**Product**
A torpedo-shaped autonomous underwater vehicle for seabed survey, delivered on its own deck trolley.

**Who needs it and why**
- A survey integrator fits each vehicle with sensors for one customer's waters, and works it from small vessels with a light crane.
- The vehicle photographs the seabed, knows its own position, and reports to the vessel by sound while it is down.

**Targets**
- Depth 500 m, in salt water from −2 to 30 °C.
- Speed 2 m/s; at least 10 hours at 1.5 m/s.
- Holds depth and turns on the spot when it has no way on.
- Carries 15 kg of the integrator's own sensors, fed with 48 V, without new buoyancy.
- Comes up by itself if the supply fails or if any one dry space floods, and can then be found by day or night.
- Recharged within 14 hours, and missions and data exchanged, without opening anything sealed.
- No propeller can start on deck or on the crane.

**Size and handling**
- Vehicle at most 3.3 m long and 300 kg in air.
- Lifted level by a two-leg bridle with 1 t bow shackles (11 mm pin, jaw 17 mm wide). Allow for a snatch of twice the weight.
- A line can be made fast at nose and tail.
- On its trolley it passes a door 1.0 m wide, with the wheels turned any way.
- The empty trolley comes apart to lie on a 1,200 × 800 mm pallet.

**Volume and supply**
- Three vehicles a year; each may differ in its sensors.
- The maker is a marine equipment firm with machining, sheet metal, welding, printing and electronics assembly. Its suppliers offer castings, forgings, extrusions, mouldings, composites, rubber parts, springs and coatings.

# The design

**What 500 m and a small crane ask**

At 500 m the sea presses with 1,025 × 9.81 × 500 = 5.0 MPa. The vehicle must weigh almost what it displaces, and 300 kg caps both. My first estimate is 247 kg; a sum piece by piece, with cables and oil, gives 266 kg, so I lift with the higher figure. Three vehicles a year rule out moulds and dies for large pieces. I want plate, bar, tube and milled blocks.

**One dry hull, or a flooded frame**

A single dry hull of 450 mm diameter needs a wall of about 20 mm for a threefold margin against buckling. It also holds some 260 l over 2 m, and no practical ballast lifts that once it leaks. So the hull floods. Inside it lie three equal housings of 254 mm, each with about 13.3 l inside. One long housing would triple what a leak can ship.

Four aluminium angles, 88.9 × 50.8 × 6.35 mm, run through five rings of 12.7 mm plate. The ring windows are 260 mm high, so a housing slides through with 3 mm above and below. Rings are laser-cut, angles are sawn, and both are drilled in jigs.

Most of the skin is machined syntactic foam of 385 kg/m³, with a crush strength of at least 100 bar against the sea's 50. A laminated shell with foam inside would need a mould and still need the foam. Metal covers close the bays that are opened for payload and trim.

**Keeping 50 bar out**

The tubes are 6061-T6 with an 11.1 mm wall, thinned to 9 mm at the seals. Hoop stress there is 2 × 5.03 × 127²/(127² − 118²) = 74 MPa, against a yield of 240. A long tube of this wall buckles at 2 × 69,000/0.89 × (11.1/243)³ = 14.8 MPa, three times the load.

The flat caps are 30 mm thick. As simply supported plates they see 1.24 × 5.03 × (123/30)² = 105 MPa. The control cap carries rows of 11.1 mm ports at 34 mm pitch, which raises that to about 155 MPa between ports, and higher at the hole edges. It is the first piece to proof under pressure.

**Steering without way on**

A stern screw with rudders is simple, but at 0.5 m/s a rudder of 0.05 m² gives about 6 N, and at rest nothing. I use four thrusters on the tail fins and a fifth upright in a tunnel.

The stern pods converge aft at 15 degrees. Parallel to the hull, one would turn the vehicle with a lever of 160 mm. Tilted, its line of thrust passes 550 mm from the centre of mass, for a loss of 3% in forward thrust. At 71 N that is 39 N·m from one pod.

Opposite pods turn against each other, so their torques cancel on a straight run. In a full turn two torques of 1.3 N·m add up. The centre of buoyancy lies about 17 mm above the centre of mass, which rights the hull with 44 N·m per radian, so it heels about 3 degrees. Full pitch at the same time can make it 7.

**One thruster, five times**

Each pod has a frameless 48 V motor of 135 W that drives the propeller directly. 1.3 N·m at 980 rpm is 133 W. I estimate 0.85 N·m at 1,050 rpm for 2 m/s, which leaves a third of the rated torque. Two 6001 bearings carry the shaft; the rear one takes thrust both ways.

A dry pod would put 50 bar on a rotating seal and push the 12 mm shaft inward with 570 N, eight times the propeller's thrust. The pods are therefore filled with oil. A diaphragm and a 25 N spring keep the oil about 0.2 bar above the sea, so a plain lip seal is enough. Cold and depth take about 4 ml of the 200 ml; the piston has 11 ml in hand.

Housings are turned aluminium, which carries the motor's heat to the water. Propellers are printed in PA12, since they come in two hands and a smaller tunnel size, fifteen a year in all.

**Coming up when something fails**

A cast-iron weight forms part of the belly and hangs on an electromagnet that holds only while it is powered. A motor-driven release needs the very supply that may have failed. The magnet gives 800 N against 14.1 kg × 9.81 = 138 N, and its 6 W costs 2% of the battery over 12 hours.

Dropping 12.1 kg of weight in water, with 2.7 kg of standing buoyancy, lifts 14.8 kg. An empty housing could ship 13.7 kg. Leak probes in all three housings also cut the magnet. Strobe and satellite beacon have their own cells. Ashore, two screws hold the weight. On the crane a failed supply or a leak alarm would drop it, so before release the screws must give way to a pin that holds it whenever the vehicle is out of the water, and that is drawn and put back from above with the hull afloat. Left in, the pin would keep a flooded vehicle down, so it must also keep the thrusters dead. How it gets past the battery housing, grips the weight and cuts the thrusters has to be worked out.

**Energy, cables and the deck socket**

At 1.5 m/s the shafts need 4 × 93 × 0.75³ = 157 W, so about 210 W from the battery. Computers and sensors take some 90 W. Three packs of 48 V and 27 Ah hold 3.9 kWh, which is 13 hours at 300 W, or nearly 12 with a tenth kept back.

A port on deck holds the charging socket, Ethernet, main switch and stop switch. At 8 A, 81 Ah takes just over 10 hours. The stop switch opens a contactor that feeds only the thrusters, so magnet and computers stay alive on the crane. With its key left in, a propeller could start on deck, so a sea-water switch lies in series with it. It hangs under the upper port angle, some 110 mm below the deck, where it is under water with the hull afloat and drains on the crane.

Wet cables run in the gaps around the housings. The stern pods' leads lie in slots in the fins, under thin covers. Each housing's leads enter by one cap, which carries the rack and draws out with it.

**Payload and trim**

Two stacks of ballast in the bow's side bays weigh 15 kg in the sea. The integrator puts sensors in their place, and leaves in as much ballast as the sensors' own buoyancy calls for. Two spare sockets give 48 V at 2 A. The side bays are only 69 mm deep at most; bulky payload has to go into the payload housing or take the camera's place under the bow. The latter would cost the pictures of the seabed, so the buyer must be asked first.

**Lifting and the trolley**

Two stainless eyes stand on the middle rings, 531 mm apart. The centre of mass lies near station 1,260, so the fore eye at 1,184 takes (1,715 − 1,260)/531 = six sevenths. Doubled for a snatch, that is 4,500 N. The eye's top, taken as a beam built in across the 50 mm bore, sees 4,500 × 50/8/212 = 133 MPa, against 205 for 316.

The trolley is welded steel tube in two halves, bolted at mid-length. Four padded saddles carry the hull. The more heavily loaded castors see about 100 kg each, of 200 allowed.

**Order of assembly and service**

1. Pods are built, filled and screwed to their fins, the fifth to the tunnel's strut.
2. The middle rings take the lower angles, then the tunnel thruster, then the upper angles.
3. Battery and payload housings slide in from the bow, the control housing from the stern.
4. Bow ring and tail follow, screwed from outside; plugs are mated and the nose goes on.
5. Sensors, trim, foam and covers close the hull. The drop weight comes last.

Trim and side-bay payload are reached by taking off a cover. The battery housing is a workshop job: covers, fore side blocks, the deck block over its plugs, nose, bow ring and payload housing come off first. I accept that because the packs charge in place.

**Check against the brief**

- 500 m: to be tested. The tubes have a threefold margin by calculation; the control cap's hole edges are the weak spot.
- Pictures, position and reports by sound: camera and lamp, inertial unit with Doppler log, and acoustic modem are drawn; to be tested at sea.
- 2 m/s, and 10 hours at 1.5 m/s: about 12 hours estimated without payload, and 10 with a payload of 50 W; both to be tested.
- −2 to 30 °C: not shown. Packs give less in the cold, and the 10 hours with payload have only the tenth kept back to spare. Their capacity at −2 °C and the racks' heat at 30 °C must be worked out, and battery or payload power changed to suit.
- Holding depth: scaled from the stern's 71 N, the tunnel thruster gives 71 × (85/90)⁴ = 56 N before the tunnel's losses, against 26 N of buoyancy; to be tested. Turning on the spot: to be tested.
- 15 kg payload at 48 V: supply met; whether the sensors fit the shallow bays depends on their shape, and trim with them is to be tested.
- Surfacing after failure: to be tested. By calculation a flooded control or payload housing leaves only 2.4 kg in hand, so the vehicle must be trimmed for the local water.
- Being found: to be tested after a loss of supply; missed if the control housing floods. Its water, 12.4 kg at 0.69 m behind the centre of mass, makes 8.6 kg·m against a righting moment of at most 266 × 0.017 = 4.5, so the vehicle hangs bow up with strobe and beacon under water. A second strobe and beacon must go on the nose before release; their mounting in the foam and the trim with them have to be worked out, and whether they clear the water with 2.4 kg in hand has to be tested. A flooded payload housing, with 12.4 kg at 0.75 m ahead of the centre of mass, hangs the vehicle bow down, so the pair on the fin needs the same test.
- Charging and data without opening: met, 81/8 = 10.1 hours with the main switch off, which leaves 3.9 of the 14 for the final taper.
- No start on deck: met while the stop key is out. If it is left in, the sea-water switch has to keep the thrusters dead in air; whether a wet hull fools it has to be tested.
- Length: met, 2.96 m of 3.3 over bail and tail ring.
- Mass: not shown yet. 247 to 266 kg estimated, and up to 281 of the 300 if 15 kg of sensors leave all the ballast in; to be weighed.
- Lift: shackles fit, with a 12.7 mm eye in the 17 mm jaw and the 11 mm pin in a 50 mm bore; level hang and snatch load to be tested. The uneven share between the eyes is the weak point: at 281 kg, with the sensors in the bow, the fore eye takes about 5,200 N and sees 152 MPa, still under 205.
- Lines at nose and tail: met, with a bail and a ring.
- 1.0 m door: met, 0.82 m with the castors turned outward.
- Pallet: met, about 1.01 × 0.64 m per half with its eye bolts, the halves stacked on 1.2 × 0.8 m.
- Three a year: met; only the drop weight needs a pattern.

The model still lacks the drop weight's pin and its thruster lock-out, and the second strobe and beacon on the nose.

design.py (build123d, millimetres) builds the pieces and their assembly, and ends with product, the parts list, where each made piece names the folder of its shop programs. Its other words: bodies: what moves as one, the first standing still; joins: how the copies of a body hold; joints: a tree, each at 0 in the pose drawn; rolls: how it runs on the floor; cables: drawn only; order: each copy with the way it comes from, and how far; show: about six seconds of the product at work; along: threaded on before the wire is fixed; yearly: how many are made in a year; spec: the ratings, loads, sizes and flows of such a product; drives: what moves each axis; tools: tool points with their payload; balances: it walks, flies, swims or balances. Part 1 of 4:

FILE: design.py
"""Torpedo-shaped survey vehicle for 500 m, lying on its trolley.

A flooded aluminium frame carries three dry housings and a skin of buoyancy blocks. Four pods on the fins
drive and steer it, a fifth in a tunnel gives heave. Stations run aft from the nose; port is -y.
"""
from functools import cache
from math import atan, cos, pi, radians, sin, sqrt, tan

from build123d import *


# ---- Hull lines
AXIS_Z = 600
HULL_R = 225
TAPER_X, TAPER_R, CONE_ANGLE, CONE_END = 2060, 1300, 19.5, 2790
CONE_X = TAPER_X + TAPER_R * sin(radians(CONE_ANGLE))
TOP, PORT, BELLY, STARBOARD = 0, 90, 180, 270
QUARTERS = (45, 135, 225, 315)

# ---- Frame
BAY_PITCH = 531
RING_X = (267, *(653 + BAY_PITCH * k for k in range(4)))
RING_T = 12.7
ROOM_Y, ROOM_Z = 152.4, 130  # half sizes of the room inside the skin
LEG_Y, LEG_Z, LEG_T = 50.8, 88.9, 6.35  # longeron angle
ROW_Y, ROW_Z = 115, 58  # rows of screws in the flat and in the upright leg
FRAME_X0, FRAME_X1 = RING_X[0] - RING_T / 2, RING_X[4] + RING_T / 2
SPINE_W, NOSE_VENT_R, NOSE_VENT_D = 90, 143, 16  # upright bar of the bow ring, and the holes that vent and drain the nose
END_PLAY, EAR_Y, EAR_HALF, EAR_FIX = 0.3, 122, 36, 22  # the end rings slip over the longerons, and carry a bar on each of two ears
END_BAR, END_LEAD, END_ROWS = (19.05, 160, 25.4), 2, (52, 70)  # its sizes, its lead-in, and the rows of its screws
RIM_NOTCH = (12, 12, 6)  # in each flank of the stern ring: height over the axis, width, depth
EYE_Z, EYE_W, EYE_BORE, EYE_CORNER, EYE_T, EYE_FOOT = 257, 70, 50, 20, 12.7, 168
EYE_SCREWS = (180, 198)

# ---- Skin
FOAM_GRADE = "syntactic foam, 385 kg/m3, crush strength 100 bar or more"
END_GAP = 0.5
BAYS = [(a + RING_T / 2 + END_GAP, b - RING_T / 2 - END_GAP) for a, b in zip(RING_X, RING_X[1:])]
SIDE_HALF, DECK_LAND = 129, 3.7
SINK_D, BLOCK_GRIP, WASHER_T = 20, 50.6, 1.6
SIDE_NEAR, SIDE_FAR = 95, 144  # side screws from their rings
SIDE_SCREWS = (RING_X[1] + SIDE_FAR, RING_X[2] - SIDE_NEAR, *(x for k in (2, 3) for x in (RING_X[k] + SIDE_NEAR, RING_X[k + 1] - SIDE_FAR)))
DECK_SCREWS = ((352, 575), (733, SIDE_SCREWS[1]), SIDE_SCREWS[2:4])  # bays 1 to 3
HIDDEN_SCREW = 1005  # belly screws over the second saddle
BELLY_SEAMS, SEAM_W = (1031, 1300), 3
CROWN_X, CROWN_GRIP = 2165, 78.4  # the one screw of each aft deck block
AIR_HOLE_X, AIR_HOLE_D = 2078, 8  # vents the upper of these blocks, and drains the lower
COVER_T, COVER_END = 3.04, 2060
SIDE_COVER_ANGLE, DECK_COVER_ANGLE = 35, 54
SIDE_COVER_SCREW, DECK_COVER_SCREW = 28, 51
SIDE_RIBS, DECK_RIBS = (300, 620), (1783, 1901, 2019)
RIB_FOOT, RIB_NOTCH = 14, 14  # a rib's screws go in from outside, each in a notch
SEAM_NOTCHES, SEAM_NOTCH_D, SEAM_NOTCH_OUT = (2184, BAYS[3][1]), 16, 3  # in both edges of the aft side blocks
NOTCH_L, NOTCH_W, RELIEF_L, RELIEF_W, RELIEF_H = 30, 15, 42, 22, 75  # room for a lifting eye, and under it for its screws

# ---- Nose
NOSE_L = FRAME_X0
NOSE_ROOM_R, NOSE_ROOM_L, NOSE_ROOM_CORNER = 152, 66, 20
POST_R, POST_D, POST_L, POST_THREAD, POST_PIN = 208, 15.875, 32, 14, 24
BAIL_Z, BAIL_R, BAIL_D, BAIL_TIP, BAIL_END, BAIL_THREAD = 112, 25, 11.112, -74, 290, 52
BAIL_BOW = BAIL_TIP + BAIL_D / 2 + BAIL_R
SOUNDER_D, SOUNDER_X0, SOUNDER_L = 44, 2, 150
HOLDER_D, HOLDER_X0, HOLDER_BORE, HOLDER_PCD = 57.15, 112, 25, 42  # the bore passes the lead's plug
HOLDER_PINCH, HOLDER_EXIT, HOLDER_SLOT = 132, 204, 8  # the lead is then laid into a slot that is open aft

# ---- Sensors, on straps across the longerons
PORT_X, DOME_X, CAMERA_X, DROP_X, LOG_X = 335, 585, 419, 1105, 1652
STRAP_L, STRAP_W, STRAP_T, STRAP_FIX, STRAP_SLOT = 110, 270, 6.35, 42, 44
UNIT_FIX, LEAD_Y, LEAD_H, LEAD_D, LEAD_HOLE = 20, 80, 20, 20, 28
DOME_D, DOME_FLANGE, DOME_TOP = 92, 100, 354
PORT_D, PORT_H, PORT_HOLE, PORT_PCD, PORT_BORE, PORT_LID, PORT_TAP = 76.2, 60, 82, 36, 46, 18, 15
CAMERA_D, LOG_D, LOG_STEP_X, LOG_STEP_Z = 72, 100, 1590, 190
MAGNET_H = 30
DROP_L, DROP_HALF, DROP_BACK, DROP_DRAFT = 141, 178, ROOM_Z + 1, 2  # the belly block before the third ring is the drop weight
DROP_ROOM, DROP_FLOOR, DROP_FILLET = (122, 280, 12), 195, 4  # its hollow, which takes strap, magnet and lead, and the radius of that hollow's floor
DROP_PAD, DROP_BOSS, DROP_PLAY, DROP_DRAIN = 76, 22, 0.3, (50, 6)  # pad for the magnet; bosses, short of the strap; drains: place, diameter
# Trim. As drawn the vehicle floats level, 2.7 kg lighter than the sea, its centre of buoyancy 17 above its centre of mass.
# A weight is 2.2 kg in the sea and a plate 0.26. The two stacks in the payload bays, under the side covers, are 15 kg in the sea:
# a payload takes their place, weight for weight. Those and the stacks under the belly cover are reached on the trolley.
TRIM_W, TRIM_L, TRIM_T, TRIM_PLATE_T, TRIM_STUD_L = 88.9, 279.4, 12.7, 1.52, 60
TRIM_OFF = 4  # a side stack's middle lies above its studs, so that its lower edge clears the cover
RIB_GAPS = [(a + b) / 2 for a, b in zip(DECK_RIBS, DECK_RIBS[1:])]
PAYLOAD_X = sum(SIDE_RIBS) / 2
TRIM_STACKS = ((3, 4), (3, 4), (1, 4), (1, 3))  # weights and plates: port, starboard, and the two gaps between the belly ribs
FLOAT_T, FLOAT_R = 52.4, HULL_R - COVER_T - 0.3
BAY_FLOAT, BAY_FLOAT_OFF = (110, 305, 44), 11  # over each side stack; its middle lies below its studs
ANODE_X = 1620

# ---- Dry housings
HOUSING_X = {"payload": 510, "battery": 948, "control": 1950}
TUBE_D, TUBE_BORE, TUBE_L, SEAL_D, SEAL_L = 254, 231.78, 360, 236, 25  # the seal bores take 2.1 a side off the drawn tube
CAP_FLANGE, CAP_T, CAP_PCD, CAP_PLAY = 8, 30, 245.4, 0.25
CAP_GROOVES, GROOVE_W, GROOVE_D = (12, 20), 3.9, 231.2
CAP_SCREWS, CAP_JACKS, CAP_ANODE = range(0, 360, 60), (90, 210, 330), (0, -88)  # M4 x 25 screws in the jack holes lift a cap off its tube
CHEEK_T, CHEEK_Y, CHEEK_TOP, CHEEK_TOE, CHEEK_RISE = 19.05, 90, 120, 126, 12
CHEEK_PLAY, CHEEK_LEAD, CHEEK_FIX, CHEEK_ROW, CHEEK_PIN_L = 1.5, 1.5, (100, 36), 85, 16  # play a side between the longerons; lead-in; bolts to the cap; set screws
UNF, UNF_PITCH, PLUG_END = 11.11, 1.27, 62  # ports are 7/16-20 UNF
POWER_UNF, POWER_PITCH, POWER_PLUG_END = 15.88, 1.411, 76  # those of the main supply are 5/8-18 UNF
PORT_GRID, PORT_ROWS, VENT_AT = 34, (-5, 30, 65), (40, 86)  # the vent plugs of facing caps stand apart, under the deck
PAYLOAD_PORTS = {"camera": (68, -18), "port spare": (70, 14), "link": (62, 48), "sounder": (-62, 48), "starboard spare": (-70, 14), "lamp": (-68, -18)}
BATTERY_PORTS = {"supply": (68, 26), "switch": (25, 68), "monitor": (-25, 68), "charge": (-68, 26)}
CONTROL_PORTS = {name: (PORT_GRID * (2 - n), y) for y, row in zip(PORT_ROWS, (("port", "depth", "magnet", "lower", "log"), ("link", "dome", "monitor", "tunnel", "supply"), ("antenna", "upper", "data", "starboard", "strobe")))
                 for n, name in enumerate(row)} | {"stop": (0, 98)}
TRAY_L, TRAY_W, TRAY_T, TRAY_BEND, TRAY_LIP, TRAY_Y, TRAY_FIX = 280, 150, 3.04, 4, 36, -40, (45, -24)
DISC_D, DISC_T, DISC_BORE = 228, 10, 120
ROD_PCD, ROD_L, SPACER_D, SPACER_WALL, SPACER_L, PACK_D, PACK_T, PACKS = 200, 322, 12.7, 3, 55, 222, 76, 3
BOARD_T, BOARD_LIFT, BOARD_RIM = 1.6, 10, 5  # the rim: from a board's screws to its edges
OUTPUTS_AT = [(23 * (n % 2), -41 + 12 * n) for n in range(7)]  # of the power board: five thrusters, link and converter; staggered, for plugs of 20.3 x 15
POWER_PLUGS = {"inlet": (-27, -62), "magnet": (-31, 64), "stop": (-19, 64), "coil": (-9, 64), "probe": (20, 64), "monitor": (40, 45), "data": (40, 30)}  # its other connectors, by their first pins
PAYLOAD_OUTPUTS = [(23 * (n % 2), -15 + 12 * n) for n in range(4)]  # of the payload board: two spares, lamp and converter
PAYLOAD_PLUGS = {"inlet": (-22.5, -29), "probe": (5, -29), "data": (22, -29)}
BRANCH_INLET, BRANCHES = (-14, -52), [(14, y) for y in (*range(-38, 0, 9), 8, 34)]  # of a fuse board: five outputs for wet leads, then computer and dry unit
UNIT_H = {"converter": 13, "computer": 58, "switch": 26, "inertial": 60}
PROBE, PROBE_R, SLEEVE_D, PACK_BORE = (24, 10, 3), 104, 10, 26
ON_TRAY = {"power board": (62, 0, 40, 65), "payload board": (62, 32.5, 40, 32.5), "fuse board": (162, 0, 30, 58), "converter": (62, 36, 24, 25), "contactor": (62, -18),
           "computer": (162, 0), "sensor": (243, 0, 22, 30)}  # middle, and half pitches of the screws
PC104, PC104_HOLES = (90.17, 95.89), ((5.08, 5.08), (85.09, 5.08), (8.89, 90.81), (82.55, 90.81))  # PC/104: outline, and holes from its corner
SWITCHGEAR_X, SWITCHGEAR_Y, SWITCHGEAR_FIX = {"Contactor": 56, "Main fuse": 16, "Coil fuse": -10, "Charge fuse": -36, "Charge diode": -62}, -35, 27

# ---- Tail
FIN_T, FIN_SLOT, FIN_TIP = 6.35, 6.6, 306
FIN_ROOT, FIN_AFT_ROOT, TONGUE_TOP, TONGUE_X = 80, 22, 114, 2228
EAR_SCREWS, FORK_HALF = (89, 105), 12
FORMERS = {"fore": (2362, 102, FIN_ROOT, 102, 130, 115), "aft": (2651, 51, FIN_AFT_ROOT, 42, 58, 50)}  # station, flats, slot, notch, tip, screw
FORMER_BORE = 130
QUARTER_TILT, QUARTER_BACK, QUARTER_GAP, SEAT_W = 10, 118, 3.4, 14
QUARTER_X0 = FRAME_X1 + END_GAP
QUARTER_GRIP = {"fore": 68.4, "aft": 28.4}
LOWER_EDGE, LOWER_TIP_X = ((2372, 180), (2453, FIN_TIP)), 2782
SIDE_EDGE, SIDE_TIP_X = ((2420, 160), (2590, FIN_TIP)), 2805
UPPER_FOOT, UPPER_SWEEP, FIN_CAP_Z = (2364, 193), 50, 326
DUCT_W, DUCT_H, DUCT_WALL, DUCT_ROOM = 11.112, 25.4, 2.3, 13
DUCT_SCREWS, DUCT_SCREW_IN = (32, 150), 19.5
ROOT_LIFT, ROOT_STRIP, ROOT_SCREW = 7.5, (62, 12), 18  # strips at the fins' roots
UPRIGHT_ROOT, SIDE_ROOT = (2432, 17), (2475, 19)  # their station and slope
TIP_HOLES, TIP_HOLE_Z = (2498, 2751), 299  # in the lower fin
FIN_CAP_TOP, FIN_CAP_SCREWS, FIN_CAP_SCREW_Z, FIN_CAP_SEATS = 480, (2618, 2734), 421, (24, 14)
FIN_CAP_ROWS = [(FIN_CAP_Z, 2474, 2762, 11), (360, 2502, 2770, 21), (400, 2533, 2780, 31), (428, 2558, 2787, 36), (455, 2590, 2794, 39), (FIN_CAP_TOP, 2622, 2800, 39)]  # height, from, to, half thickness
STREAMLINE = ((0, 0), (0, 0.75), (0.3, 1.67), (0.7, 0.81))  # control points, as shares of chord and half thickness
TRAILING_HALF, FIN_CAP_LEAN = 4.6, 22  # the cap leans to fit the printer
FIN_CAP_CUT = ((2738, FIN_CAP_TOP), (2790, 444))
STROBE_X, MAST_X, MAST_D, MAST_TOP, MAST_FOOT, SOCKET_L = 2662, 2716, 34, 684, 28, 30
SOCKETS, INSERT_L = ((STROBE_X, 20), (MAST_X, MAST_FOOT / 2)), 8  # station, radius
MAST_PLUG_D, MAST_PLUG_L, MAST_PIN, LEAD_SLIT, LEAD_MOUTH = 10, 20, 6, (2486, 6), (2540, 12)  # the mast leads' plugs, and their way into the cap: from, width
MAST_L, MAST_BORE, MAST_COLLAR = MAST_TOP - FIN_CAP_TOP, 20, (50, 32)  # the collar, from the top
TIP_L, TIP_LAND, TIP_END_R, TIP_THREAD, TIP_ROD_L = 48, 8, 15, 20, 180
TIP_X = CONE_END + END_GAP
STEM_D, STEM_L = 38.1, TIP_X - FORMERS["aft"][0] - RING_T / 2

# ---- Thrusters: 1.3 N m gives 71 N at 980 rpm at rest; 0.85 N m at 1,050 rpm drives the vehicle at 2 m/s.
# Lengths run from a pod's nose
POD_X, POD_OFF, POD_TILT, POD_R = 2563, 220, 15, 40
TRAILING_S, CABLE_S = 164, 49
NECK_S, HOUSING_S, TAPER_S, CARRIER_S, HUB_S, SPINNER_S, POD_L = 40, 58, 168, 190, 221, 250, 280
SPIGOT_D, STATOR_D, STATOR_S, STATOR_L, ROTOR_D, ROTOR_BORE = 61, 60, 104, 50, 32, 16
SHAFT_D, BEARING_D, BEARING_W, FORE_BEARING_S, AFT_BEARING_S = 12, 28, 8, 78, 176
SPINNER_R, SPINNER_HOLES = 20, 6
SEAL_S, SEAL_OD, PIN_S, PIN_D, SHAFT_END = 211.5, 22, 223, 2.98, 271
SEAL_W, FILL_SEAT, GLAND_SEAT = 7, (21.2, 11), (37.5, 16)  # flat seats of the oil plug and the penetrator: radius, diameter
CLIP_GROOVE, THREAD_RELIEF = (AFT_BEARING_S + BEARING_W, 1.1, 11.5), (SPINNER_S - 2, 3, 7.8)  # from, width, root
NECK_GROOVE, CARRIER_GROOVE = (62, 2.65, 57.8), (185.8, 2, 25.6)  # from, width, root
POD_PCD, POD_SCREW_S, CARRIER_PCD, CARRIER_SCREW_S, HEAD_ROOM, FILL_S = 70, 31, 37, 214, 6.35, 200
WEB_BORE, OIL_BORE, VENT_D, SPRING_SEAT, CAP_FLOOR, PISTON_D, PISTON_L, SPINNER_THREAD = 22, 22.4, 4.2, 20, 18, 36, 16, 22
NECK_BORE, WEB_S, DRIVER_D, DRIVER_PCD, DRIVER_LIFT, WIRE_HOLE = 54, 74, 53, 44, 5, (21, 8)
SPRING_S, SPRING_L, SPRING_FREE, SPRING_D, SPRING_WIRE, SPRING_COILS, PISTON_S = 5, 32, 46, 19, 1.6, 6, 46
PULL_THREAD, STOP_T, STOP_BORE = 5.5, 2, 14  # M3 in the piston; the disc that stops it short of the driver
LUG_L, LUG_W, LUG_H, LUG_SEAT, LUG_FLOOR = 42, 22.225, 15.875, 38.3, 2.5
LUG_FLAT = LUG_L + 0.2
LUGS = ((0, 81), (180, 107))  # side of the pod, station
LUG_FIX, LUG_CROSS, LUG_CROSS_H = (16, 7.2), 7, 10
CLIP_T, CLIP_SCREWS = 1.9, ((34, -66), (128, -70))
PROP_R, TUNNEL_PROP_R, PROP_PITCH, PROP_RAKE, PROP_SKEW, HUB_D = 90, 85, 130, 28, 26, 42
BLADE = [(0.18, 22, 6), (0.33, 33, 5.4), (0.5, 48, 4.6), (0.66, 56, 3.8), (0.8, 52, 3.2), (0.91, 38, 2.6), (0.975, 20, 2.2), (1, 6, 1.6)]  # radius as a share, chord, thickness
TUNNEL_X, TUNNEL_D, LINER_D, LINER_WALL, TUNNEL_NOSE = 1398, 180, 190.5, 4.8, -135
STRUT_Z, STRUT_BEND, STRUT_LIP, STRUT_FIX, STRUT_ROWS, SHIM = (-120, -48), 9.5, 58, 42, (ROW_Z, 100), (28, 66, 1.52)
STRUT_WINDOW = (TUNNEL_NOSE + LUGS[0][1] - LUG_FIX[0], 10, 28)  # across each bend, lets a driver reach the lug's screw: height, width, reach

# ---- Trolley
RAIL_X0, RAIL_X1, RAIL_JOINT = 458, 2328, 1389
RAIL_W, RAIL_H, RAIL_WALL, RAIL_CORNER, RAIL_OUT = 44.45, 76.2, 3, 5, 255
CASTOR_X, CASTOR_Y, CASTOR_H, CASTOR_TRAIL, CASTOR_HOLES, WHEEL_D, WHEEL_W = (733, 2062), 312, 150, 36, (80, 60), 125, 38
FOOT_T, FOOT_W, FOOT_OUT, FOOT_LIP = 4.76, 126, 362, 68
WING_T, WING_W, WING_H, WING_L = 3.04, 118, 66, 98
RAIL_Y, RAIL_Z = RAIL_OUT - RAIL_W / 2, CASTOR_H + FOOT_T + RAIL_H / 2
RAIL_TOP = RAIL_Z + RAIL_H / 2
CROSS_X = (RAIL_X0 + 34, 1165, 1718, RAIL_X1 - 34)
GUSSET = (128, 34, 70, 3.04)
PAD_T, PAD_W = 12.7, 50
CRUSH_D, CRUSH_WALL, PEG_D, PEG_L = 15.875, 2.4, 9.525, 16  # sleeves under the bolts, pegs under the saddles
STUD_AT, STUD_L, STUD_ACCESS = 32, 16, 18  # two studs a side hold a saddle down; a socket reaches their nuts from under the rail
TOP_EYES, SIDE_EYES = (1247, 1419), (RAIL_X0 + 78, RAIL_X1 - 68)
SPLICE, SPLICE_PITCH = (294, 51, 4.76), 79
SADDLE_X = (566, 968, 1557, 2226)
SADDLE_W, SADDLE_H, SADDLE_T, SADDLE_HALF, SADDLE_DIP = 124, 94, 1.9, RAIL_OUT + 1.5, (110, 225, 42)
SHIELD, SHIELD_DROP = (186, 146, 3.04), 12
HANDLE_D, HANDLE_W, HANDLE_OUT, HANDLE_R, HANDLE_DROP = 7.938, 104, 32, 14, 18
CUSHION_L, CUSHION_W, CUSHION_TOP, CUSHION_EDGE = 118, 500, 440, 16

PITCH = {3: 0.5, 4: 0.7, 5: 0.8, 6: 1, 8: 1.25, 10: 1.5, 12: 1.75, UNF: UNF_PITCH, POWER_UNF: POWER_PITCH}
CLEAR = {3: 3.4, 4: 4.5, 5: 5.5, 6: 6.6, 8: 9, 10: 11, 12: 13}
FLATS = {3: 5.5, 4: 7, 5: 8, 6: 10, 8: 13, 10: 16, 12: 18}
KEY = {3: 2.5, 4: 3, 5: 4, 6: 5}
UP, DOWN = (Align.CENTER, Align.CENTER, Align.MIN), (Align.CENTER, Align.CENTER, Align.MAX)
BOTH = (-1, 1)


# ---------------------------------------------------------------- places and features
def facing(point, way):
    """A place at point whose z looks along way."""
    return Plane(origin=point, z_dir=way).location


def polar(r, angle, z=0):
    return (r * cos(radians(angle)), r * sin(radians(angle)), z)


def circle_of(pcd, angles, z=0, way=1):
    return [facing(polar(pcd / 2, a, z), (0, 0, way)) for a in angles]


def corners(x, y, z=0, way=1):
    return [facing((i * x, j * y, z), (0, 0, way)) for i in BOTH for j in BOTH]


def radial(r, angle, z=0):
    return facing(polar(r, angle, z), polar(1, angle))


def on_hull(side, x=0, y=0, z=0):
    """A place on the hull whose z looks outward on that side."""
    return Pos(0, 0, AXIS_Z) * Rot(side, 0, 0) * Pos(x, y, z)


def across(x, way=1):
    """A place on the hull's axis whose z looks aft (1) or forward (-1), with y up."""
    return Plane((x, 0, AXIS_Z), x_dir=(0, way, 0), z_dir=(way, 0, 0)).location


def hull_radius(x):
    bend = min(max(x, TAPER_X), CONE_X) - TAPER_X
    return HULL_R - TAPER_R + sqrt(TAPER_R**2 - bend**2) - max(x - CONE_X, 0) * tan(radians(CONE_ANGLE))


def by_pod(s, off):
    """Station and radius of a point s along a stern pod and off outward from its axis."""
    c, n = cos(radians(POD_TILT)), sin(radians(POD_TILT))
    return (POD_X + s * c + off * n, POD_OFF - s * n + off * c)


def by_duct(s, back):
    """Station and radius of a point s up the upper fin's leading edge and back behind it."""
    c, n = cos(radians(UPPER_SWEEP)), sin(radians(UPPER_SWEEP))
    return (UPPER_FOOT[0] + s * c + back * n, UPPER_FOOT[1] + s * n - back * c)


def duct_rise(z, back):
    return (z - by_duct(0, back)[1]) / sin(radians(UPPER_SWEEP))


def half_section(points):
    """The outline of a round piece from (radius, z) points; a third number bows the line that ends there to that radius."""
    with BuildSketch(Plane.XZ) as section:
        with BuildLine():
            for a, b in zip([points[-1], *points], points):
                RadiusArc(a[:2], b[:2], b[2]) if len(b) > 2 else Line(a[:2], b)
        make_face()
    return section.sketch


def groove_points(r, start, width, root):
    return [(r, start), (root / 2, start), (root / 2, start + width), (r, start + width)]


def u_section(width, height, t, r, plane):
    """A sheet bent to a U, its outside bottom on the plane's x axis, with inside radius r."""
    with BuildSketch(plane) as section:
        RectangleRounded(width, 3 * height, r + t, align=(Align.CENTER, Align.MIN))
        with Locations((0, t)):
            RectangleRounded(width - 2 * t, 3 * height, r, align=(Align.CENTER, Align.MIN), mode=Mode.SUBTRACT)
        Rectangle(width + 2, 2 * height, mode=Mode.INTERSECT)
    return section.sketch


def bore(places, d, depth, above=0):
    """Plain holes, down from each place."""
    with Locations(*[p * Pos(0, 0, above) for p in places]):
        Cylinder(d / 2, depth + above, align=DOWN, mode=Mode.SUBTRACT)


def sunk(places, size, depth):
    """Countersunk clearance holes for ISO 10642 screws."""
    bore(places, CLEAR[size], depth, 1)
    with Locations(*[p * Pos(0, 0, 0.5) for p in places]):
        Cone(0, 1.12 * size + 0.5, 1.12 * size + 0.5, align=DOWN, mode=Mode.SUBTRACT)


def drilled(places, d, depth):
    """Blind holes that end in the drill's point."""
    bore(places, d, depth)
    with Locations(*[p * Pos(0, 0, -depth) for p in places]):
        Cone(0, d / 2, 0.3 * d, align=DOWN, mode=Mode.SUBTRACT)


def tapped(places, size, depth):
    """Blind threads, with the core hole two pitches deeper."""
    bore(places, size, depth)
    drilled(places, round(size - PITCH[size], 1), depth + 2 * PITCH[size])


# ---------------------------------------------------------------- frame
def ring_fixings(inset=0):
    """Where the longerons are screwed to a ring, looking into its window."""
    return [p for i in BOTH for j in BOTH for p in (facing((i * ROW_Y, j * (ROOM_Z - inset), 0), (0, -j, 0)), facing((i * (ROOM_Y - inset), j * ROW_Z, 0), (-i, 0, 0)))]


def fork_screws(radii):
    """Where screws enter the four forks that clamp the fins."""
    return [Rot(0, 0, a) * facing((r, FORK_HALF, 0), (0, 1, 0)) for a in (0, 90, 180, 270) for r in radii]


def fork_holes(radii):
    bore(fork_screws(radii), CLEAR[5], FORK_HALF)
    bore(fork_screws(radii), 5, 2 * FORK_HALF)


def ring_blank(radius, play=0):
    with BuildPart() as ring:
        with BuildSketch():
            Circle(radius)
            Rectangle(2 * (ROOM_Y + play), 2 * (ROOM_Z + play), mode=Mode.SUBTRACT)
            with GridLocations(2 * ROOM_Y - 5, 2 * ROOM_Z - 5, 2, 2):
                Circle(5, mode=Mode.SUBTRACT)  # clears the longeron's heel
        extrude(amount=RING_T / 2, both=True)
    return ring.part


def ear_screws(way):
    """Where screws enter an end ring's ears, on the face that looks that way."""
    return corners(ROOM_Y - LEG_T - END_BAR[0] / 2, EAR_FIX, way * RING_T / 2, way)


def end_ring(radius, way):
    with BuildPart() as ring:
        add(ring_blank(radius, END_PLAY))
        with PolarLocations(EAR_Y, 2):
            Box(ROOM_Y + 2 - EAR_Y, 2 * EAR_HALF, RING_T, align=(Align.MIN, Align.CENTER, Align.CENTER))
        sunk(ear_screws(way), 6, RING_T)
    return ring.part


def end_bar_section():
    wide, _, high = END_BAR
    return [(-wide, 0), (0, 0), (0, high - 2 * END_LEAD), (-END_LEAD, high), (-wide, high)]


def end_bar_screws(x):
    return [facing((x, i * row, END_BAR[2] / 2), (1, 0, 0)) for i in BOTH for row in END_ROWS]


def make_end_bar():
    """It stands on an end ring's ear at z = 0 and lies against two longerons at x = 0, so that nose and tail unscrew from outside"""
    with BuildPart() as bar:
        with BuildSketch(Plane.XZ):
            Polygon(*end_bar_section(), align=None)
        extrude(amount=END_BAR[1] / 2, both=True)
        bore(end_bar_screws(0), 6, END_BAR[0])
        tapped([facing((-END_BAR[0] / 2, i * EAR_FIX, 0), (0, 0, -1)) for i in BOTH], 6, 14)
    return bar.part


def make_ring():
    with BuildPart() as ring:
        add(ring_blank(HULL_R))
        tapped(ring_fixings(), 6, 15.5)
    return ring.part


def make_eye_ring():
    with BuildPart() as ring:
        add(make_ring())
        bore([Pos(0, z, RING_T / 2) for z in EYE_SCREWS], CLEAR[6], RING_T)
    return ring.part


def make_bow_ring():
    with BuildPart() as ring:
        add(end_ring(HULL_R, -1))
        Box(SPINE_W, 2 * ROOM_Z + 2, RING_T)
        sunk(circle_of(2 * POST_R, QUARTERS, RING_T / 2), 6, RING_T)
        bore([Pos(i * BAIL_R, BAIL_Z, RING_T / 2) for i in BOTH], CLEAR[12], RING_T)
        bore(circle_of(HOLDER_PCD, (90, 210, 330), RING_T / 2), CLEAR[5], RING_T)
        bore(circle_of(2 * NOSE_VENT_R, (90, 270), RING_T / 2), NOSE_VENT_D, RING_T)
    return ring.part


def make_stern_ring():
    radius, (up, wide, deep) = round(hull_radius(RING_X[4])), RIM_NOTCH
    with BuildPart() as ring:
        add(end_ring(radius, 1))
        with Locations(*[(i * radius, up) for i in BOTH]):
            Box(2 * deep, wide, RING_T, mode=Mode.SUBTRACT)
        with BuildSketch():  # forks for the fins' tongues
            with PolarLocations(FIN_ROOT, 4):
                Rectangle(ROOM_Y + 2 - FIN_ROOT, 2 * FORK_HALF, align=(Align.MIN, Align.CENTER))
                Rectangle(TONGUE_TOP + 0.5 - FIN_ROOT, FIN_SLOT, align=(Align.MIN, Align.CENTER), mode=Mode.SUBTRACT)
        extrude(amount=RING_T / 2, both=True)
        fork_holes(EAR_SCREWS)
    return ring.part


STRAPS = [(TOP, PORT_X), (TOP, DOME_X), (BELLY, CAMERA_X), (BELLY, DOME_X), (BELLY, DROP_X), (BELLY, LOG_X), (TOP, CROWN_X), (BELLY, CROWN_X)]
CHEEK_AT = TUBE_L / 2 + CAP_FLANGE + CHEEK_T / 2
CHEEK_X = [x + i * CHEEK_AT for x in HOUSING_X.values() for i in BOTH]
STOP_X = [x + way * (CHEEK_AT + CHEEK_T / 2 + 3) for x, way in zip(HOUSING_X.values(), (1, 1, -1))]  # each housing slides in until it meets two set screws
END_X = (RING_X[0] + (RING_T + END_BAR[2]) / 2, RING_X[4] - (RING_T + END_BAR[2]) / 2)
STRUT_FIX_X = TUNNEL_X + FIN_T / 2 - STRUT_FIX


def angle_section(hand):
    return [(-hand * y, -z) for y, z in ((0, 0), (LEG_Y, 0), (LEG_Y, LEG_T), (LEG_T, LEG_T), (LEG_T, LEG_Z), (0, LEG_Z))][::-hand]


def longeron(hand):
    """An angle along x with its heel on the axis: the flat leg runs to -hand y, the upright leg hangs down."""
    def flat(stations, inside):
        return [facing((x - FRAME_X0, hand * (ROW_Y - ROOM_Y), -LEG_T * inside), (0, 0, -1 if inside else 1)) for x in stations]

    def upright(stations, inside, row=ROW_Z):
        return [facing((x - FRAME_X0, -hand * LEG_T * inside, row - ROOM_Z), (0, -hand if inside else hand, 0)) for x in stations]

    with BuildPart() as bar:
        with BuildSketch(Plane.YZ):
            Polygon(*angle_section(hand), align=None)
        extrude(amount=FRAME_X1 - FRAME_X0, dir=(1, 0, 0))
        sunk(flat(RING_X[1:4], True) + upright(RING_X[1:4], True), 6, LEG_T)
        sunk([p for stations, rows in ((END_X, END_ROWS), ([STRUT_FIX_X], STRUT_ROWS)) for row in rows for p in upright(stations, False, row)], 6, LEG_T)
        bore(flat({*sum(DECK_SCREWS, ()), HIDDEN_SCREW, *DECK_RIBS, *RIB_GAPS, *(x + i * STRAP_FIX for _, x in STRAPS for i in BOTH)}, False), 6, LEG_T)
        bore(upright((*SIDE_SCREWS, *SIDE_RIBS, ANODE_X, *(PAYLOAD_X + i * ROW_Y for i in BOTH)), False) + upright(CHEEK_X + STOP_X, False, CHEEK_ROW), 6, LEG_T)
    return bar.part


def make_right_longeron():
    return longeron(1)


def make_left_longeron():
    return longeron(-1)


def make_lifting_eye():
    with BuildPart() as eye:
        with BuildSketch() as outline:
            with Locations((0, EYE_W / 2)):
                Rectangle(EYE_W, EYE_W / 2 + EYE_Z - EYE_FOOT, align=(Align.CENTER, Align.MAX))
            chamfer(outline.vertices().group_by(Axis.Y)[-1], EYE_CORNER)
            Circle(EYE_BORE / 2, mode=Mode.SUBTRACT)
            with Locations((0, HULL_R - EYE_Z)):
                Rectangle(RING_T + 0.3, HULL_R, align=(Align.CENTER, Align.MAX), mode=Mode.SUBTRACT)
        extrude(amount=EYE_T / 2, both=True)
        entries = [facing((EYE_W / 2, z - EYE_Z, 0), (1, 0, 0)) for z in EYE_SCREWS]
        bore(entries, CLEAR[6], EYE_W / 2)
        bore(entries, 6, EYE_W)
    return eye.part


def rib_screws(row):
    return [facing((i * row, RIB_FOOT, 0), (0, 1, 0)) for i in BOTH]


def rib(back, half_width, row, angle, size):
    """A former under a metal cover; y looks outward, from the longerons' face"""
    r = HULL_R - COVER_T
    with BuildPart() as plate:
        with BuildSketch():
            with Locations((0, -back)):
                Circle(r)
            Rectangle(2 * half_width, HULL_R, align=(Align.CENTER, Align.MIN), mode=Mode.INTERSECT)
            with Locations((0, (r - back) / 2 - 3)):
                SlotOverall(2 * row - 36, (r - back) / 2 - 4, mode=Mode.SUBTRACT)
            with Locations(*[(i * row, RIB_FOOT) for i in BOTH]):
                Rectangle(RIB_NOTCH, HULL_R, align=(Align.CENTER, Align.MIN), mode=Mode.SUBTRACT)
        extrude(amount=RING_T / 2, both=True)
        bore(rib_screws(row), CLEAR[6], RIB_FOOT)
        tapped([Pos(0, -back) * radial(r, 90 + i * angle) for i in BOTH], size, 6.2)
    return plate.part


def make_deck_rib():
    return rib(ROOM_Z, 177, ROW_Y, DECK_COVER_SCREW, 4)


def make_side_rib():
    return rib(ROOM_Y, 124, ROW_Z, SIDE_COVER_SCREW, 3)


def make_strap():
    with BuildPart() as strap:
        with BuildSketch():
            RectangleRounded(STRAP_L, STRAP_W, 10)
            with GridLocations(0, 2 * ROW_Y, 1, 2):
                SlotOverall(STRAP_SLOT, 8, mode=Mode.SUBTRACT)  # lets a block's screws pass
            with GridLocations(0, 2 * LEAD_Y, 1, 2):
                Circle(LEAD_HOLE / 2, mode=Mode.SUBTRACT)
        extrude(amount=STRAP_T)
        sunk(corners(STRAP_FIX, ROW_Y, STRAP_T), 6, STRAP_T)
        sunk(corners(UNIT_FIX, UNIT_FIX, 0, -1), 5, STRAP_T)
        bore([Pos(0, 0, STRAP_T)], 6, STRAP_T)
    return strap.part


def trim_piece(t):
    with BuildPart() as plate:
        with BuildSketch():
            with Locations((TRIM_OFF, 0)):
                RectangleRounded(TRIM_W, TRIM_L, 6)
            with GridLocations(0, 2 * ROW_Y, 1, 2):
                Circle(CLEAR[6] / 2, mode=Mode.SUBTRACT)
        extrude(amount=t)
    return plate.part


def make_trim_weight():
    return trim_piece(TRIM_T)


def make_trim_plate():
    return trim_piece(TRIM_PLATE_T)


def make_trim_float():
    """A slice of foam between two deck ribs; y looks outward, from the longerons' face."""
    with BuildPart() as slice_:
        with BuildSketch():
            with Locations((0, -ROOM_Z)):
                Circle(FLOAT_R)
            Rectangle(2 * ROOM_Y + 40, HULL_R, align=(Align.CENTER, Align.MIN), mode=Mode.INTERSECT)
        extrude(amount=FLOAT_T)
    return slice_.part


def bay_float_holes(z):
    return [Pos(-BAY_FLOAT_OFF, i * ROW_Y, z) for i in BOTH]


def make_bay_float():
    with BuildPart() as block:
        with BuildSketch():
            RectangleRounded(*BAY_FLOAT[:2], 6)
        extrude(amount=BAY_FLOAT[2])
        bore(bay_float_holes(BAY_FLOAT[2]), CLEAR[6], BAY_FLOAT[2])
    return block.part


DROP_SCREWS = [(DECK_SCREWS[1][1] - DROP_X, i * ROW_Y) for i in BOTH]
DROP_SEATS = [((0, 0), DROP_PAD, STRAP_T + MAGNET_H), *[(at, DROP_BOSS, STRAP_T + DROP_PLAY) for at in DROP_SCREWS]]  # milled faces: place, diameter, depth


def drop_blank():
    """z looks outward, from the longerons' face."""
    with BuildPart() as blank:
        with BuildSketch(Plane.XY.offset(DROP_BACK - ROOM_Z)):
            RectangleRounded(DROP_L, 2 * DROP_HALF, DROP_FILLET)
        extrude(amount=HULL_R - ROOM_Z, taper=DROP_DRAFT / 2)
        with Locations((0, 0, -ROOM_Z)):
            Cylinder(HULL_R, 2 * DROP_L, rotation=(0, 90, 0), mode=Mode.INTERSECT)
    return blank.part


def drop_hollow(stock=0.0):
    """stock: what is left on pad and bosses for milling."""
    with BuildPart() as hollow:
        with BuildSketch(Plane.XY.offset(DROP_BACK - ROOM_Z)):
            RectangleRounded(*DROP_ROOM)
        extrude(amount=HULL_R - ROOM_Z, taper=DROP_DRAFT)
        with Locations((0, 0, -ROOM_Z)):
            Cylinder(DROP_FLOOR, 2 * DROP_L, rotation=(0, 90, 0), mode=Mode.INTERSECT)
        for at, d, depth in DROP_SEATS:
            with BuildSketch(Pos(*at, depth - stock)):
                Circle(d / 2 - stock * tan(radians(DROP_DRAFT)))
            extrude(amount=HULL_R - ROOM_Z, taper=-DROP_DRAFT, mode=Mode.SUBTRACT)
        fillet(hollow.faces().filter_by(GeomType.CYLINDER).sort_by(SortBy.AREA)[-1].edges(), DROP_FILLET)
    return hollow.part


def make_drop_weight():
    """14 kg, and 12 kg in the sea. Ashore two transit screws hold it to the longerons; they come out once the magnet holds."""
    with BuildPart() as weight:
        add(drop_blank())
        add(drop_hollow(), mode=Mode.SUBTRACT)
        block_holes([Pos(at) for at in DROP_SCREWS], BLOCK_GRIP + WASHER_T)
        bore([Pos(i * DROP_DRAIN[0], 0) for i in BOTH], DROP_DRAIN[1], 0, HULL_R)
    return weight.part


# ---------------------------------------------------------------- skin
@cache
def hull_body():
    """The skin from the bow ring to the tail's tip."""
    middle = (TAPER_X + CONE_X) / 2
    with BuildPart() as hull:
        with BuildSketch(Plane.XZ):
            with BuildLine():
                Polyline((TAPER_X, -HULL_R), (FRAME_X0, -HULL_R), (FRAME_X0, 0), (CONE_END, 0), (CONE_END, -hull_radius(CONE_END)))
                Spline(*[(x, -hull_radius(x)) for x in (CONE_END, (CONE_END + CONE_X) / 2, CONE_X)])
                ThreePointArc(*[(x, -hull_radius(x)) for x in (CONE_X, middle, TAPER_X)])
            make_face()
        revolve(axis=Axis.X)
    return hull.part


def deck_half(x):
    """Half width of a top or belly block, whose edges keep a land."""
    return sqrt(hull_radius(x) ** 2 - (ROOM_Z + DECK_LAND) ** 2)


# span, screw stations, straps, wells (station, diameter), ends that pass a lifting eye
BLOCKS = {
    "Bow deck block": dict(span=BAYS[0], screws=DECK_SCREWS[0], straps=(PORT_X, DOME_X), wells=((PORT_X, PORT_HOLE), (DOME_X, DOME_FLANGE + 2))),
    "Fore deck block": dict(span=BAYS[1], screws=DECK_SCREWS[1], eyes=(1,)),
    "Tunnel deck block": dict(span=BAYS[2], screws=DECK_SCREWS[2], wells=((TUNNEL_X, TUNNEL_D),), eyes=(0, 1)),
    "Aft deck block": dict(span=(COVER_END + 1, BAYS[3][1]), straps=(CROWN_X,), crown=CROWN_X),
    "Bow belly block": dict(span=BAYS[0], screws=DECK_SCREWS[0], straps=(CAMERA_X, DOME_X), wells=((CAMERA_X, CAMERA_D + 4), (DOME_X, CAMERA_D + 4))),
    "Fore belly block": dict(span=(BAYS[1][0], BELLY_SEAMS[0] - SEAM_W / 2), screws=(DECK_SCREWS[1][0], HIDDEN_SCREW)),
    "Short belly block": dict(span=(BAYS[2][0], BELLY_SEAMS[1] - SEAM_W / 2), screws=DECK_SCREWS[2][:1]),
    "Tunnel belly block": dict(span=(BELLY_SEAMS[1] + SEAM_W / 2, BAYS[2][1]), screws=DECK_SCREWS[2][1:], straps=(LOG_X,), wells=((TUNNEL_X, TUNNEL_D), (LOG_X, LOG_D + 2)), step=LOG_STEP_X),
}
STRAP_ROOM = (STRAP_L + 2, STRAP_W + 2, 10, STRAP_T + 0.1)  # length, width, corner, depth
LEAD_ROOM = (2 * LEAD_Y + LEAD_D + 4, LEAD_D + 4, 36)  # length across the hull, width, depth


def block_holes(places, grip):
    bore([p * Pos(0, 0, grip) for p in places], CLEAR[6], grip)
    bore([p * Pos(0, 0, grip) for p in places], SINK_D, 0, HULL_R / 2)


def deck_block(span, screws=(), straps=(), wells=(), eyes=(), crown=None, step=None):
    """A top or belly block: its fore end at x = 0, its flat back on z = 0."""
    x0, x1 = span
    with BuildPart() as block:
        with BuildSketch():
            with BuildLine():
                for side in BOTH:
                    edge = [(x - x0, side * deck_half(x)) for x in (x0, (x0 + x1) / 2, x1)]
                    ThreePointArc(*edge) if x1 > TAPER_X else Line(*edge[::2])
                for x in span:
                    Line((x - x0, -deck_half(x)), (x - x0, deck_half(x)))
            make_face()
        extrude(amount=HULL_R, dir=(0, 0, 1))
        with Locations((-x0, 0, -ROOM_Z)):
            add(hull_body(), mode=Mode.INTERSECT)
        for x in straps:
            with BuildSketch(Pos(x - x0, 0)):
                RectangleRounded(*STRAP_ROOM[:3])
            extrude(amount=STRAP_ROOM[3], mode=Mode.SUBTRACT)
            if x != crown:
                with BuildSketch(Pos(x - x0, 0)):
                    SlotOverall(*LEAD_ROOM[:2], rotation=90)
                extrude(amount=LEAD_ROOM[2], mode=Mode.SUBTRACT)
        for x, d in wells:
            bore([Pos(x - x0, 0)], d, 1, HULL_R)
        for end in eyes:
            with BuildSketch(Pos(span[end] - x0, 0)):
                RectangleRounded(2 * NOTCH_L, NOTCH_W, 3.5)
            extrude(amount=HULL_R, mode=Mode.SUBTRACT)
            with BuildSketch(Pos(span[end] - x0, 0)):
                SlotOverall(2 * RELIEF_L, RELIEF_W)
            extrude(amount=RELIEF_H, mode=Mode.SUBTRACT)
        if step:
            with Locations((step - x0, 0, LOG_STEP_Z - ROOM_Z)):
                Box(HULL_R, 2 * HULL_R, HULL_R, align=(Align.MIN, Align.CENTER, Align.MIN), mode=Mode.SUBTRACT)
        if crown:
            block_holes([Pos(crown - x0, 0)], CROWN_GRIP)
            bore([Pos(AIR_HOLE_X - x0, 0)], AIR_HOLE_D, 1, HULL_R)
        else:
            block_holes([Pos(x - x0, i * ROW_Y) for x in screws for i in BOTH], BLOCK_GRIP)
    return block.part


def make_bow_deck_block():
    return deck_block(**BLOCKS["Bow deck block"])


def make_fore_deck_block():
    return deck_block(**BLOCKS["Fore deck block"])


def make_tunnel_deck_block():
    return deck_block(**BLOCKS["Tunnel deck block"])


def make_aft_deck_block():
    return deck_block(**BLOCKS["Aft deck block"])


def make_bow_belly_block():
    return deck_block(**BLOCKS["Bow belly block"])


def make_fore_belly_block():
    return deck_block(**BLOCKS["Fore belly block"])


def make_short_belly_block():
    return deck_block(**BLOCKS["Short belly block"])


def make_tunnel_belly_block():
    return deck_block(**BLOCKS["Tunnel belly block"])


def side_block(bay):
    x0, x1 = BAYS[bay]
    with BuildPart() as block:
        Box(x1 - x0, 2 * SIDE_HALF, HULL_R, align=(Align.MIN, Align.CENTER, Align.MIN))
        with Locations((-x0, 0, -ROOM_Y)):
            add(hull_body(), mode=Mode.INTERSECT)
        block_holes([Pos(x - x0, i * ROW_Z) for x in SIDE_SCREWS if x0 < x < x1 for i in BOTH], BLOCK_GRIP)
    return block.part


def make_side_block():
    return side_block(2)


def make_aft_side_block():
    with BuildPart() as block:
        add(side_block(3))
        bore([Pos(x - BAYS[3][0], i * (SIDE_HALF + SEAM_NOTCH_OUT)) for x in SEAM_NOTCHES for i in BOTH], SEAM_NOTCH_D, 1, HULL_R)
    return block.part


def quarter_frame():
    """The hull's own axes as a tail quarter sees them: its sloping back lies on z = 0."""
    return Rot(0, -QUARTER_TILT, 0) * Pos(-QUARTER_X0, 0, -QUARTER_BACK)


def make_tail_quarter():
    hull, apex = quarter_frame(), QUARTER_GAP * sqrt(2)
    with BuildPart() as block:
        with BuildSketch(hull * Plane.YZ.offset(QUARTER_X0).location):
            Polygon((0, apex), (HULL_R, HULL_R + apex), (-HULL_R, HULL_R + apex), align=None)
        extrude(amount=CONE_END - QUARTER_X0 + 1)
        with Locations(hull):
            add(hull_body(), mode=Mode.INTERSECT)
        split(bisect_by=Plane.XY)
        for name, (x, flats, *_) in FORMERS.items():
            with Locations(hull * Pos(x, 0, flats)):  # seat on the former's edge
                Box(SEAT_W, 2 * HULL_R, 20, align=DOWN, mode=Mode.SUBTRACT)
            block_holes([hull * Pos(x, 0, flats)], QUARTER_GRIP[name])
    return block.part


def cover_screws(span, ribs, angle):
    return [Pos(x - span[0], 0) * Rot(i * angle, 0, 0) * Pos(0, 0, HULL_R) for x in ribs for i in BOTH]


def rolled_cover(length, angle):
    with BuildPart() as cover:
        with BuildSketch(Plane.YZ):
            Circle(HULL_R)
            Circle(HULL_R - COVER_T, mode=Mode.SUBTRACT)
            Polygon((0, 0), *[polar(2 * HULL_R, 90 + k * angle)[:2] for k in (-1, 0, 1)], align=None, mode=Mode.INTERSECT)
        extrude(amount=length, dir=(1, 0, 0))
    return cover.part


DECK_COVER = (BAYS[3][0], COVER_END)


def make_side_cover():
    with BuildPart() as cover:
        add(rolled_cover(BAYS[0][1] - BAYS[0][0], SIDE_COVER_ANGLE))
        sunk(cover_screws(BAYS[0], SIDE_RIBS, SIDE_COVER_SCREW), 3, COVER_T + 1)
    return cover.part


def make_belly_cover():
    with BuildPart() as cover:
        add(rolled_cover(COVER_END - DECK_COVER[0], DECK_COVER_ANGLE))
        bore(cover_screws(DECK_COVER, DECK_RIBS, DECK_COVER_SCREW), CLEAR[4], COVER_T + 1, 1)
    return cover.part


def make_deck_cover():
    with BuildPart() as cover:
        add(make_belly_cover())
        Box(2 * NOTCH_L, NOTCH_W, 2 * HULL_R, align=UP, mode=Mode.SUBTRACT)
    return cover.part


# ---------------------------------------------------------------- nose: z runs aft from the tip
def make_nose():
    sounder, holder, room, corner = SOUNDER_D / 2 + 0.5, round(HOLDER_D) / 2 + 1, NOSE_L - NOSE_ROOM_L, NOSE_ROOM_CORNER
    with BuildPart() as nose:
        revolve(half_section([(sounder, HULL_R - sqrt(HULL_R**2 - sounder**2)), (HULL_R, HULL_R, -HULL_R), (HULL_R, NOSE_L), (NOSE_ROOM_R, NOSE_L), (NOSE_ROOM_R, room + corner),
                              (NOSE_ROOM_R - corner, room, corner), (holder, room), (holder, HOLDER_X0 - 1), (sounder, HOLDER_X0 - 1)]), Axis.Z)
        bore([Pos(i * BAIL_R, BAIL_Z, room) for i in BOTH], CLEAR[12], room)
        drilled(circle_of(2 * POST_R, QUARTERS, NOSE_L), 16.5, POST_L + 1)
        sunk([radial(HULL_R, a, NOSE_L - POST_PIN) for a in QUARTERS], 4, HULL_R - POST_R)
    return nose.part


def make_nose_post():
    with BuildPart() as post:
        Cylinder(POST_D / 2, POST_L, align=DOWN)
        chamfer(post.edges().filter_by(GeomType.CIRCLE), 1)
        tapped([Pos()], 6, POST_THREAD)
        bore([radial(POST_D / 2, 0, -POST_PIN)], 4, POST_D)
    return post.part


def make_bail():
    bow, plain = BAIL_BOW, BAIL_END - BAIL_THREAD
    with BuildPart() as bail:
        with BuildLine() as path:
            Line((plain, -BAIL_R), (bow, -BAIL_R))
            ThreePointArc((bow, -BAIL_R), (bow - BAIL_R, 0), (bow, BAIL_R))
            Line((bow, BAIL_R), (plain, BAIL_R))
        with BuildSketch(Plane(origin=(plain, -BAIL_R), z_dir=(1, 0, 0))):
            Circle(BAIL_D / 2)
        sweep(path=path.line)
        with Locations(*[facing((plain, i * BAIL_R, 0), (1, 0, 0)) for i in BOTH]):
            Cylinder(6, BAIL_THREAD, align=UP)  # M12
    return bail.part

def make_sounder_holder():
    seat, floor, outer = SOUNDER_D / 2 + 0.1, SOUNDER_X0 + SOUNDER_L, HOLDER_D / 2
    with BuildPart() as holder:
        revolve(half_section([(seat + 1, HOLDER_X0), (outer - 1, HOLDER_X0), (outer, HOLDER_X0 + 1), (outer, NOSE_L), (HOLDER_BORE / 2, NOSE_L),
                              (HOLDER_BORE / 2, floor), (seat, floor), (seat, HOLDER_X0 + 1)]), Axis.Z)
        tapped(circle_of(HOLDER_PCD, (90, 210, 330), NOSE_L), 5, 14)
        bore([radial(outer, 90, HOLDER_PINCH)], 6, outer - seat + 2)
        with BuildSketch(Plane.YZ):
            with Locations((0, NOSE_L)):
                SlotOverall(2 * (NOSE_L - HOLDER_EXIT), HOLDER_SLOT, rotation=90)
        extrude(amount=HOLDER_D, mode=Mode.SUBTRACT)
    return holder.part


PORT_FITTINGS = {name: Rot(0, 0, a) * Pos(PORT_PCD / 2, 0, PORT_H) for name, a in zip(("switch", "data", "charge", "stop"), QUARTERS)}  # main switch, two sockets, stop switch


def make_service_port():
    with BuildPart() as cup:
        revolve(half_section([(PORT_BORE / 2, 0), (PORT_D / 2, 0), (PORT_D / 2, PORT_H - 1), (PORT_D / 2 - 1, PORT_H), (0, PORT_H), (0, PORT_H - PORT_LID), (PORT_BORE / 2, PORT_H - PORT_LID)]), Axis.Z)
        tapped(corners(UNIT_FIX, UNIT_FIX, 0, -1), 5, 10)
        bore(PORT_FITTINGS.values(), UNF, PORT_TAP)
        bore(PORT_FITTINGS.values(), round(UNF - UNF_PITCH, 1), PORT_LID)
        bore([radial(PORT_D / 2, a, LEAD_H) for a in (90, 270)], LEAD_D, PORT_D / 2 - 15)
    return cup.part


# ---------------------------------------------------------------- dry housings
RODS = (90, 210, 330)


def make_pressure_tube():
    r, half = TUBE_D / 2, TUBE_L / 2
    end = [(r, half), (SEAL_D / 2 + 1, half), (SEAL_D / 2, half - 3), (SEAL_D / 2, half - SEAL_L), (TUBE_BORE / 2, half - SEAL_L - 4)]
    with BuildPart() as tube:
        revolve(half_section(end + [(x, -z) for x, z in end[::-1]]), Axis.Z)
        tapped([p for way in BOTH for p in circle_of(CAP_PCD, CAP_SCREWS, way * half, way)], 4, 9.5)
    return tube.part


def end_cap(ports):
    """Its wet face on z = 0; the spigot carries two O-rings, squeezed by a fifth. The flange's face and the threads are masked, so that the anode's current reaches the tube."""
    r = (SEAL_D - CAP_PLAY) / 2
    grooves = [p for z in CAP_GROOVES for p in groove_points(r, -z, -GROOVE_W, GROOVE_D)]
    with BuildPart() as cap:
        revolve(half_section([(0, 0), (TUBE_D / 2 - 0.5, 0), (TUBE_D / 2, -0.5), (TUBE_D / 2, -CAP_FLANGE), (r, -CAP_FLANGE), *grooves, (r, 1 - CAP_T), (r - 1, -CAP_T), (0, -CAP_T)]), Axis.Z)
        bore(circle_of(CAP_PCD, CAP_SCREWS), CLEAR[4], CAP_FLANGE)
        bore(circle_of(CAP_PCD, CAP_JACKS), 4, CAP_FLANGE)
        tapped([Pos(CAP_ANODE), *corners(*CHEEK_FIX)], 6, 13)
        for name, at in ports.items():
            size, depth = (POWER_UNF, 19) if name == "supply" else (UNF, 15)
            bore([Pos(at)], size, depth)
            bore([Pos(at)], round(size - PITCH[size], 1), CAP_T)
    return cap.part


def tray_fixings(z, way):
    return [facing((i * TRAY_FIX[0], TRAY_Y + TRAY_FIX[1], z), (0, 0, way)) for i in BOTH]


def tray_cap(ports):
    with BuildPart() as cap:
        add(end_cap(ports))
        tapped(tray_fixings(-CAP_T, -1), 5, 12.5)
    return cap.part


def switchgear_fixings(z=0):
    return [facing((x, SWITCHGEAR_Y + i * SWITCHGEAR_FIX, -CAP_T - z), (0, 0, -1)) for x in SWITCHGEAR_X.values() for i in BOTH]


def make_control_cap():
    return tray_cap(CONTROL_PORTS)


def make_payload_cap():
    return tray_cap(PAYLOAD_PORTS)


def make_blind_cap():
    return end_cap({"vent": VENT_AT})


def make_battery_cap():
    with BuildPart() as cap:
        add(end_cap(BATTERY_PORTS))
        tapped(circle_of(ROD_PCD, RODS, -CAP_T, -1), 6, 13)
        tapped(switchgear_fixings(), 4, 9.5)
    return cap.part


CHEEK_BACK = ROOM_Y - LEG_T - CHEEK_PLAY


def cheek_outline():
    """Its foot rides on a lower longeron, and rises clear of the screw tips there."""
    foot = LEG_T - ROOM_Z
    return [(CHEEK_Y, foot + CHEEK_RISE), (CHEEK_TOE, foot), (CHEEK_BACK - 3, foot), (CHEEK_BACK, foot + 3), (CHEEK_BACK, CHEEK_TOP - 3), (CHEEK_BACK - 3, CHEEK_TOP), (CHEEK_Y, CHEEK_TOP)]


def cheek_pins(rows=BOTH):
    return [facing((ROOM_Y, i * CHEEK_ROW, 0), (1, 0, 0)) for i in rows]


def make_clamp_cheek():
    """Two are bolted to each cap, and key the housing in roll; set screws in the longerons bear on the floors of its pockets."""
    with BuildPart() as cheek:
        with BuildSketch():
            Polygon(*cheek_outline(), align=None)
        extrude(amount=CHEEK_T / 2, both=True)
        chamfer(cheek.edges().filter_by(Plane.XY), CHEEK_LEAD)
        bore([Pos(CHEEK_FIX[0], i * CHEEK_FIX[1], CHEEK_T / 2) for i in BOTH], CLEAR[6], CHEEK_T)
        bore(circle_of(CAP_PCD, (-30, 0, 30), CHEEK_T / 2), 9, CHEEK_T)  # over the cap's screw and jack holes
        drilled(cheek_pins(), CLEAR[6], CHEEK_PIN_L - 0.2)
    return cheek.part


def on_tray(unit, z=0, way=1):
    """The place of something that stands on a tray (1) or hangs under it (-1)."""
    return Pos(*ON_TRAY[unit][:2], z) * Rot(90 - 90 * way, 0, 0)


def unit_holes(unit):
    """The screw holes of something on a tray, from its middle."""
    if unit == "computer":
        return [(x - PC104[0] / 2, y - PC104[1] / 2) for x, y in PC104_HOLES]
    if unit == "contactor":
        return [(i * SWITCHGEAR_FIX, 0) for i in BOTH]
    return [(i * ON_TRAY[unit][2], j * ON_TRAY[unit][3]) for i in BOTH for j in BOTH]


def tray_screws(unit, z=0, way=1):
    return [on_tray(unit) * facing((*at, z), (0, 0, way)) for at in unit_holes(unit)]


def make_tray():
    """Its deck on z = 0, from x = 0 at the cap; both ends are bent down."""
    with BuildPart() as tray:
        extrude(u_section(TRAY_L, TRAY_LIP, TRAY_T, TRAY_BEND, Plane((TRAY_L / 2, 0, 0), x_dir=(1, 0, 0), z_dir=(0, 1, 0))), TRAY_W / 2, both=True)
        bore([facing((x, i * TRAY_FIX[0], TRAY_FIX[1]), (1, 0, 0)) for x in (TRAY_T, TRAY_L) for i in BOTH], CLEAR[5], TRAY_T)
        bore([p for unit in ("converter", "computer", "sensor") for p in tray_screws(unit)], CLEAR[3], TRAY_T)
        bore(tray_screws("contactor"), CLEAR[4], TRAY_T)
        for board in ("power board", "payload board", "fuse board"):
            bore(tray_screws(board), 3, TRAY_T)
    return tray.part


def make_rack_disc():
    with BuildPart() as disc:
        with BuildSketch():
            Circle(DISC_D / 2)
            Circle(DISC_BORE / 2, mode=Mode.SUBTRACT)
        extrude(amount=-DISC_T)
        bore(circle_of(ROD_PCD, RODS), CLEAR[6], DISC_T)
        bore(tray_fixings(0, 1), 5, DISC_T)
    return disc.part


def make_rack_spacer():
    with BuildPart() as spacer:
        Cylinder(SPACER_D / 2, SPACER_L, align=DOWN)
        bore([Pos()], SPACER_D - 2 * SPACER_WALL, SPACER_L)
    return spacer.part


def tray_board(unit):
    with BuildPart() as board:
        with BuildSketch():
            RectangleRounded(*[2 * (half + BOARD_RIM) for half in ON_TRAY[unit][2:]], 3)
        extrude(amount=BOARD_T)
        bore([Pos(*at, BOARD_T) for at in unit_holes(unit)], 3.2, BOARD_T)
    return board.part


def make_power_board():
    return tray_board("power board")


def make_payload_board():
    return tray_board("payload board")


def make_fuse_board():
    return tray_board("fuse board")
